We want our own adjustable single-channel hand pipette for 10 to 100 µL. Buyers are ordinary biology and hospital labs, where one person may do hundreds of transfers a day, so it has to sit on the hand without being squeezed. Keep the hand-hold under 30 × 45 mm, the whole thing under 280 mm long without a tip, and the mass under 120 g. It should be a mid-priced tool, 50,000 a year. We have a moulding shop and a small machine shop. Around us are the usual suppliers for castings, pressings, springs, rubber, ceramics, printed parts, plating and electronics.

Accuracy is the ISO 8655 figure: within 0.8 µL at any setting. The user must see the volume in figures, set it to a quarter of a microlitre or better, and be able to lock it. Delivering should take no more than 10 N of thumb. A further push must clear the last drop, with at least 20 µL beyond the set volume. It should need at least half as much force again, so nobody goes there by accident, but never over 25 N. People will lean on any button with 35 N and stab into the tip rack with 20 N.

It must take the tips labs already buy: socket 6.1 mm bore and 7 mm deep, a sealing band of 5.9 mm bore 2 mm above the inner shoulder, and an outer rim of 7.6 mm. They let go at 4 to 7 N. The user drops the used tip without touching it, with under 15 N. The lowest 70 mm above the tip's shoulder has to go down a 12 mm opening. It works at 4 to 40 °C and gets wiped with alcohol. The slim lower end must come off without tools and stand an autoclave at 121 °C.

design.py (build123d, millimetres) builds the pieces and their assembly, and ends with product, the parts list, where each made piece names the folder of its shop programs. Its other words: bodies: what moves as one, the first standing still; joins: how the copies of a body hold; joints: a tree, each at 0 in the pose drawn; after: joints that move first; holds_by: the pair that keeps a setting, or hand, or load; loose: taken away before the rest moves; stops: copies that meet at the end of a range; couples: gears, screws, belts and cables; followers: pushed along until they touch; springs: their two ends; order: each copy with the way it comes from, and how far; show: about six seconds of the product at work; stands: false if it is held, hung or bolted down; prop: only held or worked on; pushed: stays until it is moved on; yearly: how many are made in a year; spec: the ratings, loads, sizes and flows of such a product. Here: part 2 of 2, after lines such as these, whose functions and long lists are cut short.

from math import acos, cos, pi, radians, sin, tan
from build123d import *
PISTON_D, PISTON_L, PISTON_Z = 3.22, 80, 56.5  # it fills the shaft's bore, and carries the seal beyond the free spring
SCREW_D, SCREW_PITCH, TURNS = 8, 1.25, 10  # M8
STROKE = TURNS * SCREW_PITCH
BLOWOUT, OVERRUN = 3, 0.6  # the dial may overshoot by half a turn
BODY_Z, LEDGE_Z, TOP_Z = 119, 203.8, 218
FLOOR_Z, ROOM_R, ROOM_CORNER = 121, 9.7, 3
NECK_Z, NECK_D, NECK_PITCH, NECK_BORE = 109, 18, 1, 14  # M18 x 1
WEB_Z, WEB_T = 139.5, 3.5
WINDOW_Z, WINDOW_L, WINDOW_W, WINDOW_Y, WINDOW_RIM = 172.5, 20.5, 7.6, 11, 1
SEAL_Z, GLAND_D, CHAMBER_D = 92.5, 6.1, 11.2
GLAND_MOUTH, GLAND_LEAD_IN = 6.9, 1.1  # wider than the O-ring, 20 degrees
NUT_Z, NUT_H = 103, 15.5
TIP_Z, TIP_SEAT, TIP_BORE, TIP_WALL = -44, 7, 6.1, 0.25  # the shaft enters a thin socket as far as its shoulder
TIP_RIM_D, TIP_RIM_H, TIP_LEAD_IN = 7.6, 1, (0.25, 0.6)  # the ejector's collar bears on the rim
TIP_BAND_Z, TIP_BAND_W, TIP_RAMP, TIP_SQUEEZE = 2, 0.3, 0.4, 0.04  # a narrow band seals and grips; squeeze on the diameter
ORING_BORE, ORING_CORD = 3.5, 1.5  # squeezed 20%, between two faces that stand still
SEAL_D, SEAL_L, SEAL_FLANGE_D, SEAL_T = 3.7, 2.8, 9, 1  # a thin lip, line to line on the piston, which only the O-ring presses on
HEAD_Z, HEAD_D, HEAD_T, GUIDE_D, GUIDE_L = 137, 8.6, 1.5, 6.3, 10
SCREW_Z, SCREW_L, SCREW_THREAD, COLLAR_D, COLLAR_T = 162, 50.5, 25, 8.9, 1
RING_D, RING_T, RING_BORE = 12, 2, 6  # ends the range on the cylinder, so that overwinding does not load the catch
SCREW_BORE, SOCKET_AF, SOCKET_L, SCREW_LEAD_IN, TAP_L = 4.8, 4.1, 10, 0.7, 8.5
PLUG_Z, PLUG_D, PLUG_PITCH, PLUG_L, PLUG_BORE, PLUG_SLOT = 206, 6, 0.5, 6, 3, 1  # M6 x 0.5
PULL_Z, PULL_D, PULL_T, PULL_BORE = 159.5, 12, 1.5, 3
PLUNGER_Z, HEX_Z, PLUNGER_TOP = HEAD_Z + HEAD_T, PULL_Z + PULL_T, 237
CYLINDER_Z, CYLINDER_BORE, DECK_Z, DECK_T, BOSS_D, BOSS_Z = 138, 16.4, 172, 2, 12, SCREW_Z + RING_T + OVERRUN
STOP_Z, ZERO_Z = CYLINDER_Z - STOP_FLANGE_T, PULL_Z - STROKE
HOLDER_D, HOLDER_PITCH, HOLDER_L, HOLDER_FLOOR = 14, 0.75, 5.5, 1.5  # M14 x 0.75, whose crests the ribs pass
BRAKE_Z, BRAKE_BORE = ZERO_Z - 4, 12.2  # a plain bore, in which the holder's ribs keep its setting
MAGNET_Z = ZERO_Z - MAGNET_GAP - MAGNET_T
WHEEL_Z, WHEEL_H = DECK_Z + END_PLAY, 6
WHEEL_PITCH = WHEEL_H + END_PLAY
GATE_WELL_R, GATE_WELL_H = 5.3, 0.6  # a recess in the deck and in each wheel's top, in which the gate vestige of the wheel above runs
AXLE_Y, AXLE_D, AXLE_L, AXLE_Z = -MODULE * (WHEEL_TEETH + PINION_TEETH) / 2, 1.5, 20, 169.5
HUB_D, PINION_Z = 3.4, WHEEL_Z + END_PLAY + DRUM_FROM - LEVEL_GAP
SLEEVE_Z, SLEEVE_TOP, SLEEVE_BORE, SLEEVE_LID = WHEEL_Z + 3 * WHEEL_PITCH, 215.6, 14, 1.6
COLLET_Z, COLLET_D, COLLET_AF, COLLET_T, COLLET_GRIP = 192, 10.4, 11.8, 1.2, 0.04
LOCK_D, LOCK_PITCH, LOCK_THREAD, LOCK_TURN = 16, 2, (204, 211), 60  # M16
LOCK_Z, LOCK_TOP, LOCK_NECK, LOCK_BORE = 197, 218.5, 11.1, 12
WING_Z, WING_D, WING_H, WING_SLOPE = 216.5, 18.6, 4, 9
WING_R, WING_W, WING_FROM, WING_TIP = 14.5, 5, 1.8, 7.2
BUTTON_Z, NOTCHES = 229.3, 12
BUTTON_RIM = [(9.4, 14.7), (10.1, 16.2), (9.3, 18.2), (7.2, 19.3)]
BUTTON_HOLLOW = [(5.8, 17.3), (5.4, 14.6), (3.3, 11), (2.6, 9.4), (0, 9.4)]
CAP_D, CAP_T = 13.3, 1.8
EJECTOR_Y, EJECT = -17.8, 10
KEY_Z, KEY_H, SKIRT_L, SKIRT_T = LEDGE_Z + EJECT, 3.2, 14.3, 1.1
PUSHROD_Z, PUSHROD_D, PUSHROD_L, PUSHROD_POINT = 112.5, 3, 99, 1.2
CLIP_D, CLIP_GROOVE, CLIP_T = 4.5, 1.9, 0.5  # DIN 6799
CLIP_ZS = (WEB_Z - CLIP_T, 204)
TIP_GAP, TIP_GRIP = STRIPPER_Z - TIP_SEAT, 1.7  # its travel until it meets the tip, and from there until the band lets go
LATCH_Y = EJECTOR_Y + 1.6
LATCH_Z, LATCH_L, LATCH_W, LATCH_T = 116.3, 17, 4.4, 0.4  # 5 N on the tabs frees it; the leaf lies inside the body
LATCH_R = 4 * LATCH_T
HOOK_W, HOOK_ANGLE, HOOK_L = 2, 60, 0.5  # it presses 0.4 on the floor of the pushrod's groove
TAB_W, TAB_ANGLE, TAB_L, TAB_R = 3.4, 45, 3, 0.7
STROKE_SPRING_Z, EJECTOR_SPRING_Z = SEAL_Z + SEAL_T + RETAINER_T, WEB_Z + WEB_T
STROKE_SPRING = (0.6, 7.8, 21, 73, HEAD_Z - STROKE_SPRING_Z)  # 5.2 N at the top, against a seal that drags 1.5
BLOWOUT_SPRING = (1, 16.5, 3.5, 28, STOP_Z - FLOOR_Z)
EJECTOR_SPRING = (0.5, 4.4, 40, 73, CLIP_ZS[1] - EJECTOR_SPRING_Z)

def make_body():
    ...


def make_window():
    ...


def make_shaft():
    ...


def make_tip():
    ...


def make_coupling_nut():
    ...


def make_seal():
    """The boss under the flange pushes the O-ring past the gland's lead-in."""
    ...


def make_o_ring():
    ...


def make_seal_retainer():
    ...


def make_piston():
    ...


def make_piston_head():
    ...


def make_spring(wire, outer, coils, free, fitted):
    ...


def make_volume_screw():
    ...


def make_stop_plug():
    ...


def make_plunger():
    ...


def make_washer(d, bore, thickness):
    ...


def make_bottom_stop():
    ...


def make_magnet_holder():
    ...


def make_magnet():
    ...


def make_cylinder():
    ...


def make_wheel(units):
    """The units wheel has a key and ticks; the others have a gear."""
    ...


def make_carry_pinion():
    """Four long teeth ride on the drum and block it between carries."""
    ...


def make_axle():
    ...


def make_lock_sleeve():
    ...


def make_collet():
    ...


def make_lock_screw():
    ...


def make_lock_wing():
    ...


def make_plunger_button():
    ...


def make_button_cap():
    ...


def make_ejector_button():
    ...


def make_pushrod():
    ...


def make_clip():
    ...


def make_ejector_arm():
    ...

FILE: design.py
def flange(angle, length, width, corner):
    """A bend of the latch's strip and the flat beyond it: from the origin along +x, turning toward +y."""
    with BuildPart() as bent:
        with BuildSketch(Plane.YZ):
            Rectangle(LATCH_T, width)
        revolve(axis=Axis((0, LATCH_R + LATCH_T / 2, 0), (0, 0, 1)), revolution_arc=angle)
        end = Pos(0, LATCH_R + LATCH_T / 2) * Rot(0, 0, angle) * Pos(0, -LATCH_R - LATCH_T / 2)
        with BuildSketch(Plane(end * Plane.XZ.location)) as flat:
            Rectangle(length, width, align=(Align.MIN, Align.CENTER))
            fillet(flat.vertices().group_by(Axis.X)[-1], corner)
        extrude(amount=LATCH_T / 2, both=True)
    return bent.part


def make_latch():
    """A leaf across the arm's channel. Its tabs are splayed, so that a pinch from behind wedges its hook out of the pushrod."""
    tab, hook_end = flange(TAB_ANGLE, TAB_L, TAB_W, TAB_R), flange(HOOK_ANGLE, HOOK_L, HOOK_W, LATCH_T / 2)
    with BuildPart() as latch:
        with Locations((LATCH_W / 2, LATCH_T / 2, TAB_W / 2)):
            add(tab)
        mirror(about=Plane.YZ)
        Box(LATCH_W, LATCH_T, LATCH_L, align=(Align.CENTER, Align.MIN, Align.MIN))
        with Locations(Plane((0, LATCH_T / 2, 0), x_dir=(0, 0, -1), z_dir=(-1, 0, 0))):
            add(hook_end)
    return latch.part


AXIS_H = WING_R


def at(z, y=0, turn=0):
    return Location((0, 0, AXIS_H), (0, 90, 0)) * Location((0, y, z), (0, 0, turn))


def spot(z, y=0, x=0):
    return [z, y, AXIS_H - x]


if __name__ == "__main__":
    digit_wheel, pinion, clip = make_wheel(False), make_carry_pinion(), make_clip()
    assembly = Compound(children=[
        at(0) * make_body(),  # Body-1
        at(WINDOW_Z, WINDOW_Y) * make_window(),  # Window-1
        at(0) * make_shaft(),  # Shaft-1
        at(NUT_Z, turn=35) * make_coupling_nut(),  # Coupling nut-1
        at(SEAL_Z) * make_seal(),  # Seal-1
        at(SEAL_Z - GLAND_LEAD_IN - ORING_CORD / 2) * make_o_ring(),  # O-ring-1
        at(SEAL_Z + SEAL_T) * make_seal_retainer(),  # Seal retainer-1
        at(STROKE_SPRING_Z) * make_spring(*STROKE_SPRING),  # Stroke spring-1
        at(PISTON_Z) * make_piston(),  # Piston-1
        at(HEAD_Z) * make_piston_head(),  # Piston head-1
        at(FLOOR_Z) * make_spring(*BLOWOUT_SPRING),  # Blow-out spring-1
        at(STOP_Z) * make_bottom_stop(),  # Bottom stop-1
        at(MAGNET_Z) * make_magnet_holder(),  # Magnet holder-1
        at(MAGNET_Z) * make_magnet(),  # Magnet-1
        at(CYLINDER_Z) * make_cylinder(),  # Cylinder-1
        at(SCREW_Z) * make_volume_screw(),  # Volume screw-1
        at(SCREW_Z) * make_washer(RING_D, RING_BORE, RING_T),  # Stop ring-1
        at(PLUG_Z) * make_stop_plug(),  # Stop plug-1
        at(PLUNGER_Z) * make_plunger(),  # Plunger-1
        at(PULL_Z) * make_washer(PULL_D, PULL_BORE, PULL_T),  # Pull piece-1
        at(WHEEL_Z) * make_wheel(True),  # Units wheel-1
        *[at(WHEEL_Z + k * WHEEL_PITCH) * digit_wheel for k in (1, 2)],  # Digit wheel
        *[at(PINION_Z + k * WHEEL_PITCH, AXLE_Y) * pinion for k in (0, 1)],  # Carry pinion
        at(AXLE_Z, AXLE_Y) * make_axle(),  # Axle-1
        at(SLEEVE_Z) * make_lock_sleeve(),  # Lock sleeve-1
        at(COLLET_Z) * make_collet(),  # Collet-1
        at(LOCK_Z) * make_lock_screw(),  # Lock screw-1
        at(WING_Z) * make_lock_wing(),  # Lock wing-1
        at(BUTTON_Z) * make_plunger_button(),  # Plunger button-1
        at(BUTTON_Z + BUTTON_HOLLOW[0][1]) * make_button_cap(),  # Button cap-1
        at(KEY_Z) * make_ejector_button(),  # Ejector button-1
        at(PUSHROD_Z, EJECTOR_Y) * make_pushrod(),  # Pushrod-1
        *[at(z, EJECTOR_Y, 90) * clip for z in CLIP_ZS],  # E-clip
        at(EJECTOR_SPRING_Z, EJECTOR_Y) * make_spring(*EJECTOR_SPRING),  # Ejector spring-1
        at(0) * make_ejector_arm(),  # Ejector arm-1
        at(LATCH_Z, LATCH_Y) * make_latch(),  # Latch-1
        at(0) * make_tip(),  # Tip-1
    ])


def made(name, material, finish, **more):
    return {name: {"folder": name.lower().replace(" ", "_").replace("-", ""), "material": material, "finish": finish, **more}}


def thread(male, d, pitch, start, end):
    return {"male": male, "d": d, "pitch": pitch, "from": [0, 0, start], "to": [0, 0, end]}


def act(name, joint, grip, place, by, curve):
    return {"act": name, "joint": joint, "from": curve[0][0], "to": curve[-1][0], "grip": grip, "at": place, "hold": "Body-1",
            "by": by, "curve": curve, "source": "worked"}


THUMB, WING_END = spot(BUTTON_Z + BUTTON_HOLLOW[0][1] + CAP_T + 0.8), spot(WING_Z + WING_TIP - 1.5, x=1 - WING_R)
DRAWING = ["Stroke spring-1", "Magnet-1", ["Seal-1", "Piston-1"]]
FIRST_STOP = [[0, 6.7], [-8, 7.9], [-11, 7.9], [-STROKE, 7.1]]
UP, DOWN = [1, 0, 0], [-1, 0, 0]
BLUE, WHITE, BLACK, STEEL = "#8e97cc plastic", "#efeee4 plastic", "black plastic", "stainless steel"
ACETAL, SPRING = "acetal (POM)", "stainless spring steel 301"

product = {
    "name": "Adjustable single-channel pipette, 10 to 100 µL",
    "yearly": 50000,
    "stands": False,
    "pieces": {
        **made("Body", "PP", BLUE, threads=[thread(True, NECK_D, NECK_PITCH, NECK_Z, BODY_Z)]),
        **made("Window", "PC", "clear"),
        **made("Shaft", "PVDF", WHITE),
        **made("Coupling nut", "PP", "#7f80bd plastic", threads=[thread(False, NECK_D, NECK_PITCH, NECK_Z - NUT_Z - 0.5, NUT_H)]),
        **made("Seal", "PTFE", WHITE, flexible=True),
        "O-ring": {"bought": f"ORING {ORING_BORE}x{ORING_CORD}", "material": "rubber EPDM"},
        **made("Seal retainer", "PP", WHITE),
        **made("Stroke spring", SPRING, STEEL),
        **made("Piston", "stainless steel 316", "chrome"),
        **made("Piston head", ACETAL, BLACK),
        **made("Blow-out spring", SPRING, STEEL),
        **made("Bottom stop", ACETAL, WHITE, threads=[thread(False, HOLDER_D, HOLDER_PITCH, 0, BRAKE_Z - STOP_Z)]),
        **made("Magnet holder", "ABS", BLACK, threads=[thread(True, HOLDER_D, HOLDER_PITCH, -HOLDER_L, 0)]),
        "Magnet": {"bought": "ring magnet 10 x 4 x 3, magnetised along, neodymium", "material": "neodymium magnet", "finish": "nickel", "grams": 1.48},
        **made("Cylinder", "PBT-GF30", BLACK, threads=[thread(False, SCREW_D, SCREW_PITCH, BOSS_Z - CYLINDER_Z, DECK_Z - GATE_WELL_H - CYLINDER_Z)]),
        **made("Volume screw", "stainless steel 303", STEEL, threads=[
            thread(True, SCREW_D, SCREW_PITCH, RING_T, SCREW_THREAD), thread(False, PLUG_D, PLUG_PITCH, SCREW_L - TAP_L, SCREW_L)]),
        **made("Stop ring", "stainless steel 304", STEEL),
        **made("Stop plug", "brass C360", "brass", threads=[thread(True, PLUG_D, PLUG_PITCH, 0, PLUG_L)]),
        **made("Plunger", "stainless steel 303", STEEL),
        **made("Pull piece", "stainless steel 430", STEEL),
        **made("Units wheel", ACETAL, WHITE),
        **made("Digit wheel", ACETAL, WHITE),
        **made("Carry pinion", "PA6", BLACK),
        "Axle": {"bought": f"ISO2338 {AXLE_D}x{AXLE_L}", "material": "stainless steel 303"},
        **made("Lock sleeve", ACETAL, BLACK, threads=[thread(False, LOCK_D, LOCK_PITCH, LOCK_THREAD[0] - 1 - SLEEVE_Z, SLEEVE_TOP - SLEEVE_Z)]),
        **made("Collet", ACETAL, WHITE, flexible=True),
        **made("Lock screw", "PBT-GF30", BLACK, threads=[thread(True, LOCK_D, LOCK_PITCH, *(z - LOCK_Z for z in LOCK_THREAD))]),
        **made("Lock wing", ACETAL, BLACK),
        **made("Plunger button", ACETAL, WHITE),
        **made("Button cap", "PP", "#2f9d68 plastic"),
        **made("Ejector button", ACETAL, WHITE),
        **made("Pushrod", "stainless steel 303", STEEL),
        "E-clip": {"bought": f"DIN6799 {CLIP_GROOVE}", "material": SPRING},
        **made("Ejector spring", SPRING, STEEL),
        **made("Ejector arm", "stainless steel 304", STEEL),
        **made("Latch", SPRING, STEEL, flexible=True),
        "Tip": {"bought": "disposable pipette tip 250 µL, cylindrical fit", "material": "PP medical", "finish": "clear", "grams": 0.2, "prop": True},
    },
    "bodies": {
        "frame": ["Body-1"],
        "lock": ["Lock screw-1", "Lock wing-1"],
        "screw": ["Volume screw-1", "Stop ring-1", "Stop plug-1"],
        "plunger": ["Plunger-1", "Pull piece-1", "Plunger button-1", "Button cap-1"],
        "piston": ["Piston-1", "Piston head-1"],
        "bottom stop": ["Bottom stop-1", "Magnet holder-1", "Magnet-1"],
        "units": ["Units wheel-1"], "tens": ["Digit wheel-1"], "hundreds": ["Digit wheel-2"],
        "first carry": ["Carry pinion-1"], "second carry": ["Carry pinion-2"],
        "ejector": ["Pushrod-1", "E-clip-1", "E-clip-2", "Ejector button-1", "Ejector arm-1", "Latch-1"],
        "tip": ["Tip-1"],
    },
    "joins": [
        ["Window-1", "Body-1", "snap"], ["Lock sleeve-1", "Body-1", "snap"], ["Stop ring-1", "Volume screw-1", "press"],
        ["Lock wing-1", "Lock screw-1", "snap"], ["Pull piece-1", "Plunger-1", "press"],
        ["Plunger button-1", "Plunger-1", "press"], ["Button cap-1", "Plunger button-1", "press"], ["Piston head-1", "Piston-1", "press"],
        ["Magnet-1", "Magnet holder-1", "glue"], ["Ejector button-1", "Pushrod-1", "press"], ["Latch-1", "Pushrod-1", "snap"],
        ["Latch-1", "Ejector arm-1", "weld"],  # by laser, along the leaf's upper 3 mm only
        ["Stop plug-1", "Volume screw-1", "glue"],  # a locking lacquer on the thread, which a key still turns
    ],
    "joints": [
        {"name": "lock", "type": "screw", "on": "frame", "moves": "lock", "at": spot(LOCK_Z), "axis": UP, "pitch": LOCK_PITCH,
         "range": [0, LOCK_TURN], "holds_by": ["Lock screw-1", "Collet-1"]},
        {"name": "volume", "type": "screw", "on": "frame", "moves": "screw", "at": spot(DECK_Z), "axis": UP, "pitch": SCREW_PITCH,
         "range": [-360 * TURNS, 360 * OVERRUN / SCREW_PITCH], "after": {"lock": LOCK_TURN}, "holds_by": ["Collet-1", "Volume screw-1"]},
        {"name": "stroke", "type": "slide", "on": "screw", "moves": "plunger", "at": spot(PLUG_Z), "axis": UP,
         "range": [-STROKE - BLOWOUT, 0]},  # at 100 µL; a lower setting shortens it
        {"name": "piston", "type": "slide", "on": "frame", "moves": "piston", "at": spot(SEAL_Z), "axis": UP, "range": [-STROKE - BLOWOUT, OVERRUN]},
        {"name": "blow-out", "type": "slide", "on": "frame", "moves": "bottom stop", "at": spot(CYLINDER_Z), "axis": UP, "range": [-BLOWOUT, 0]},
        *[{"name": name, "type": "hinge", "on": "frame", "moves": name, "at": spot(WHEEL_Z, y), "axis": UP}
          for name, y in (("units", 0), ("first carry", AXLE_Y), ("tens", 0), ("second carry", AXLE_Y), ("hundreds", 0))],
        {"name": "eject", "type": "slide", "on": "frame", "moves": "ejector", "at": spot(WEB_Z, EJECTOR_Y), "axis": UP, "range": [-EJECT, 0]},
        {"name": "tip", "type": "slide", "on": "frame", "moves": "tip", "at": spot(TIP_BAND_Z), "axis": UP, "range": [-EJECT, 0],
         "loose": True, "holds_by": ["Tip-1", "Shaft-1"]},
    ],
    "stops": [
        {"joint": "lock", "at": 0, "between": ["Lock screw-1", "Collet-1"]},
        {"joint": "lock", "at": LOCK_TURN, "between": ["Lock wing-1", "Lock sleeve-1"]},
        {"joint": "volume", "at": -360 * TURNS, "between": ["Volume screw-1", "Collet-1"]},
        {"joint": "volume", "at": 360 * OVERRUN / SCREW_PITCH, "between": ["Stop ring-1", "Cylinder-1"]},
        {"joint": "stroke", "at": 0, "between": ["Plunger-1", "Stop plug-1"]},
        {"joint": "blow-out", "at": -BLOWOUT, "between": ["Bottom stop-1", "Body-1"]},
        {"joint": "blow-out", "at": 0, "between": ["Bottom stop-1", "Cylinder-1"]},
        {"joint": "eject", "at": 0, "between": ["E-clip-1", "Body-1"]},
        {"joint": "eject", "at": -EJECT, "between": ["Ejector button-1", "Body-1"]},
        {"joint": "tip", "at": 0, "between": ["Tip-1", "Shaft-1"]},
    ],
    "couples": [
        {"follows": "units", "drive": "volume", "ratio": 1, "between": ["Units wheel-1", "Volume screw-1"]},  # a sliding key, not gears
    ],
    "followers": [
        {"joint": "piston", "between": ["Piston head-1", "Plunger-1"], "toward": 1},
        {"joint": "blow-out", "between": ["Bottom stop-1", "Pull piece-1"], "toward": 1},
        {"joint": "first carry", "between": ["Carry pinion-1", "Units wheel-1"], "pushed": True},
        {"joint": "tens", "between": ["Digit wheel-1", "Carry pinion-1"], "pushed": True},
        {"joint": "second carry", "between": ["Carry pinion-2", "Digit wheel-1"], "pushed": True},
        {"joint": "hundreds", "between": ["Digit wheel-2", "Carry pinion-2"], "pushed": True},
        {"joint": "tip", "between": ["Tip-1", "Ejector arm-1"], "pushed": True},
    ],
    "springs": [
        {"copy": "Stroke spring-1", "from": ["frame", spot(STROKE_SPRING_Z)], "to": ["piston", spot(HEAD_Z)]},
        {"copy": "Blow-out spring-1", "from": ["frame", spot(FLOOR_Z)], "to": ["bottom stop", spot(STOP_Z)]},
        {"copy": "Ejector spring-1", "from": ["frame", spot(EJECTOR_SPRING_Z, EJECTOR_Y)], "to": ["ejector", spot(CLIP_ZS[1], EJECTOR_Y)]},
    ],
    "order": [
        {"group": "plunger", "steps": [{"put": ["Plunger-1"]}, {"put": ["Pull piece-1"], "from": DOWN, "travel": 30}]},
        {"group": "stop", "steps": [
            {"put": ["Magnet holder-1"]}, {"put": ["Magnet-1"], "from": UP, "travel": 10}, {"put": ["Bottom stop-1"], "from": UP, "travel": 20}]},
        {"group": "volume", "steps": [
            {"put": ["Cylinder-1"]},
            *[{"put": [copy], "from": UP, "travel": 30} for copy in (
                "Axle-1", "Units wheel-1", "Carry pinion-1", "Digit wheel-1", "Carry pinion-2", "Digit wheel-2", "Lock sleeve-1", "Collet-1")],
            *[{"put": [copy], "from": UP, "travel": 60} for copy in ("Volume screw-1", "Stop plug-1", "Lock screw-1")],
            {"put": ["Stop ring-1"], "from": DOWN, "travel": 30}, {"put": ["@plunger"], "from": DOWN, "travel": 105}, {"put": ["@stop"], "from": DOWN, "travel": 20}]},
        {"group": "pushrod", "steps": [{"put": ["Pushrod-1"]}, {"put": ["E-clip-1"], "from": [0, -1, 0], "travel": 6}]},
        {"group": "piston", "steps": [
            {"put": ["Piston head-1"]},
            *[{"put": [copy], "from": DOWN, "travel": 85} for copy in ("Piston-1", "Stroke spring-1", "Seal retainer-1", "Seal-1", "O-ring-1")]]},
        {"group": "shaft", "steps": [{"put": ["Shaft-1"]}, {"put": ["@piston"], "from": UP, "travel": 60}]},
        {"group": "arm", "steps": [{"put": ["Ejector arm-1"]}, {"put": ["Latch-1"], "from": [0, 1, 0], "travel": 10}]},
        {"put": ["Body-1"]},
        {"put": ["Blow-out spring-1"], "from": UP, "travel": 105},
        {"put": ["@volume"], "from": UP, "travel": 90},
        {"put": ["Window-1"], "from": [0, 1, 0], "travel": 10},
        {"put": ["Lock wing-1"], "from": UP, "travel": 30},
        {"put": ["@pushrod"], "from": DOWN, "travel": 110},
        {"put": ["Ejector spring-1"], "from": UP, "travel": 80},
        {"put": ["E-clip-2"], "from": [0, -1, 0], "travel": 12},
        {"put": ["Ejector button-1"], "from": UP, "travel": 25},
        {"put": ["@shaft"], "from": DOWN, "travel": 40},
        {"put": ["Coupling nut-1"], "from": DOWN, "travel": 125},
        {"put": ["@arm"], "from": DOWN, "travel": 40},
        *[{"put": [copy], "from": UP, "travel": 30} for copy in ("Plunger button-1", "Button cap-1")],  # once the plug is calibrated
        {"put": ["Tip-1"], "from": DOWN, "travel": 10},  # by the user
    ],
    "show": [
        {"move": {"stroke": -STROKE}, "seconds": 0.7}, {"move": {"stroke": 0}, "seconds": 0.7},
        {"move": {"stroke": -STROKE - BLOWOUT}, "seconds": 0.8}, {"move": {"stroke": 0}, "seconds": 0.6},
        {"move": {"lock": LOCK_TURN}, "seconds": 0.4}, {"move": {"volume": -1800}, "seconds": 1.8}, {"move": {"lock": 0}, "seconds": 0.4},
        {"move": {"eject": -EJECT}, "seconds": 1.3, "steady": True}, {"move": {"eject": 0}, "seconds": 0.4},
    ],

    "spec": {
        "size": [250, 62, 29], "grams": 100,  # without the tip
        "mates": [],  # the tip's seat follows no standard
        "wetted": ["Shaft-1", "Ejector arm-1", "Latch-1"],  # by splashes and cleaning; only the tip holds the sample
        # Until the full lower end has passed the autoclave, only these three go in, emptied. Handle, piston and seal are wiped, and work at 4 to 40 C.
        "meets": ["water", "ethanol", "autoclave"], "range_c": [4, 121],
        "work": [{"drive": "stroke", "by": "finger", "out": "piston", "travel": STROKE + BLOWOUT}],
        "loads": [{"on": "Shaft-1", "newtons": 20, "way": UP, "at": spot(0)}, {"joint": "stroke", "newtons": 35}, {"joint": "eject", "newtons": 35}],
        "acts": [
            act("unlock", "lock", "Lock wing-1", WING_END, [["Lock screw-1", "Collet-1"]], [[0, 100], [15, 20], [25, 4], [LOCK_TURN, 4]]),
            act("volume dial", "volume", "Plunger button-1", spot(BUTTON_Z + BUTTON_RIM[1][1], x=-BUTTON_RIM[1][0]),
                ["Stroke spring-1", ["Volume screw-1", "Cylinder-1"], ["Collet-1", "Volume screw-1"]], [[0, 10], [-360 * (TURNS - 1), 12]]),
            act("lock", "lock", "Lock wing-1", WING_END, [["Lock screw-1", "Collet-1"]], [[LOCK_TURN, 4], [25, 4], [15, 35], [0, 150]]),
            act("tip on", "tip", "Tip-1", spot(TIP_SEAT - TIP_RIM_H / 2, TIP_RIM_D / 2), [["Tip-1", "Shaft-1"]],
                [[-TIP_SEAT, 0], [-TIP_GRIP, 0], [-0.1, 4.4], [0, 9]]) | {"source": "worked; 9 N on the shoulder from the tip's patent"},
            act("plunger first stop", "stroke", "Plunger button-1", THUMB, DRAWING, FIRST_STOP),
            act("draw", "stroke", "Plunger button-1", THUMB, DRAWING, [[-STROKE, -4.1], [-11, -4.9], [-8, -4.9], [0, -3.7]]),
            act("dispense", "stroke", "Plunger button-1", THUMB, DRAWING, FIRST_STOP),
            act("plunger blow-out", "stroke", "Plunger button-1", THUMB, [*DRAWING, "Blow-out spring-1"],  # on through the first stop
                [[0.3 - STROKE, 7.4], FIRST_STOP[-1], [-STROKE - 0.1, 18.7], [-STROKE - BLOWOUT, 21.5]]),
            act("tip eject", "eject", "Ejector button-1", spot(KEY_Z + KEY_H - 0.6, EJECTOR_Y), ["Ejector spring-1", ["Tip-1", "Shaft-1"]],
                [[0, 3.2], [-TIP_GAP, 3.7], [-TIP_GAP - 0.1, 8.1], [-TIP_GAP - TIP_GRIP, 4.2], [-EJECT, 5.9]]),
        ],
    },
}
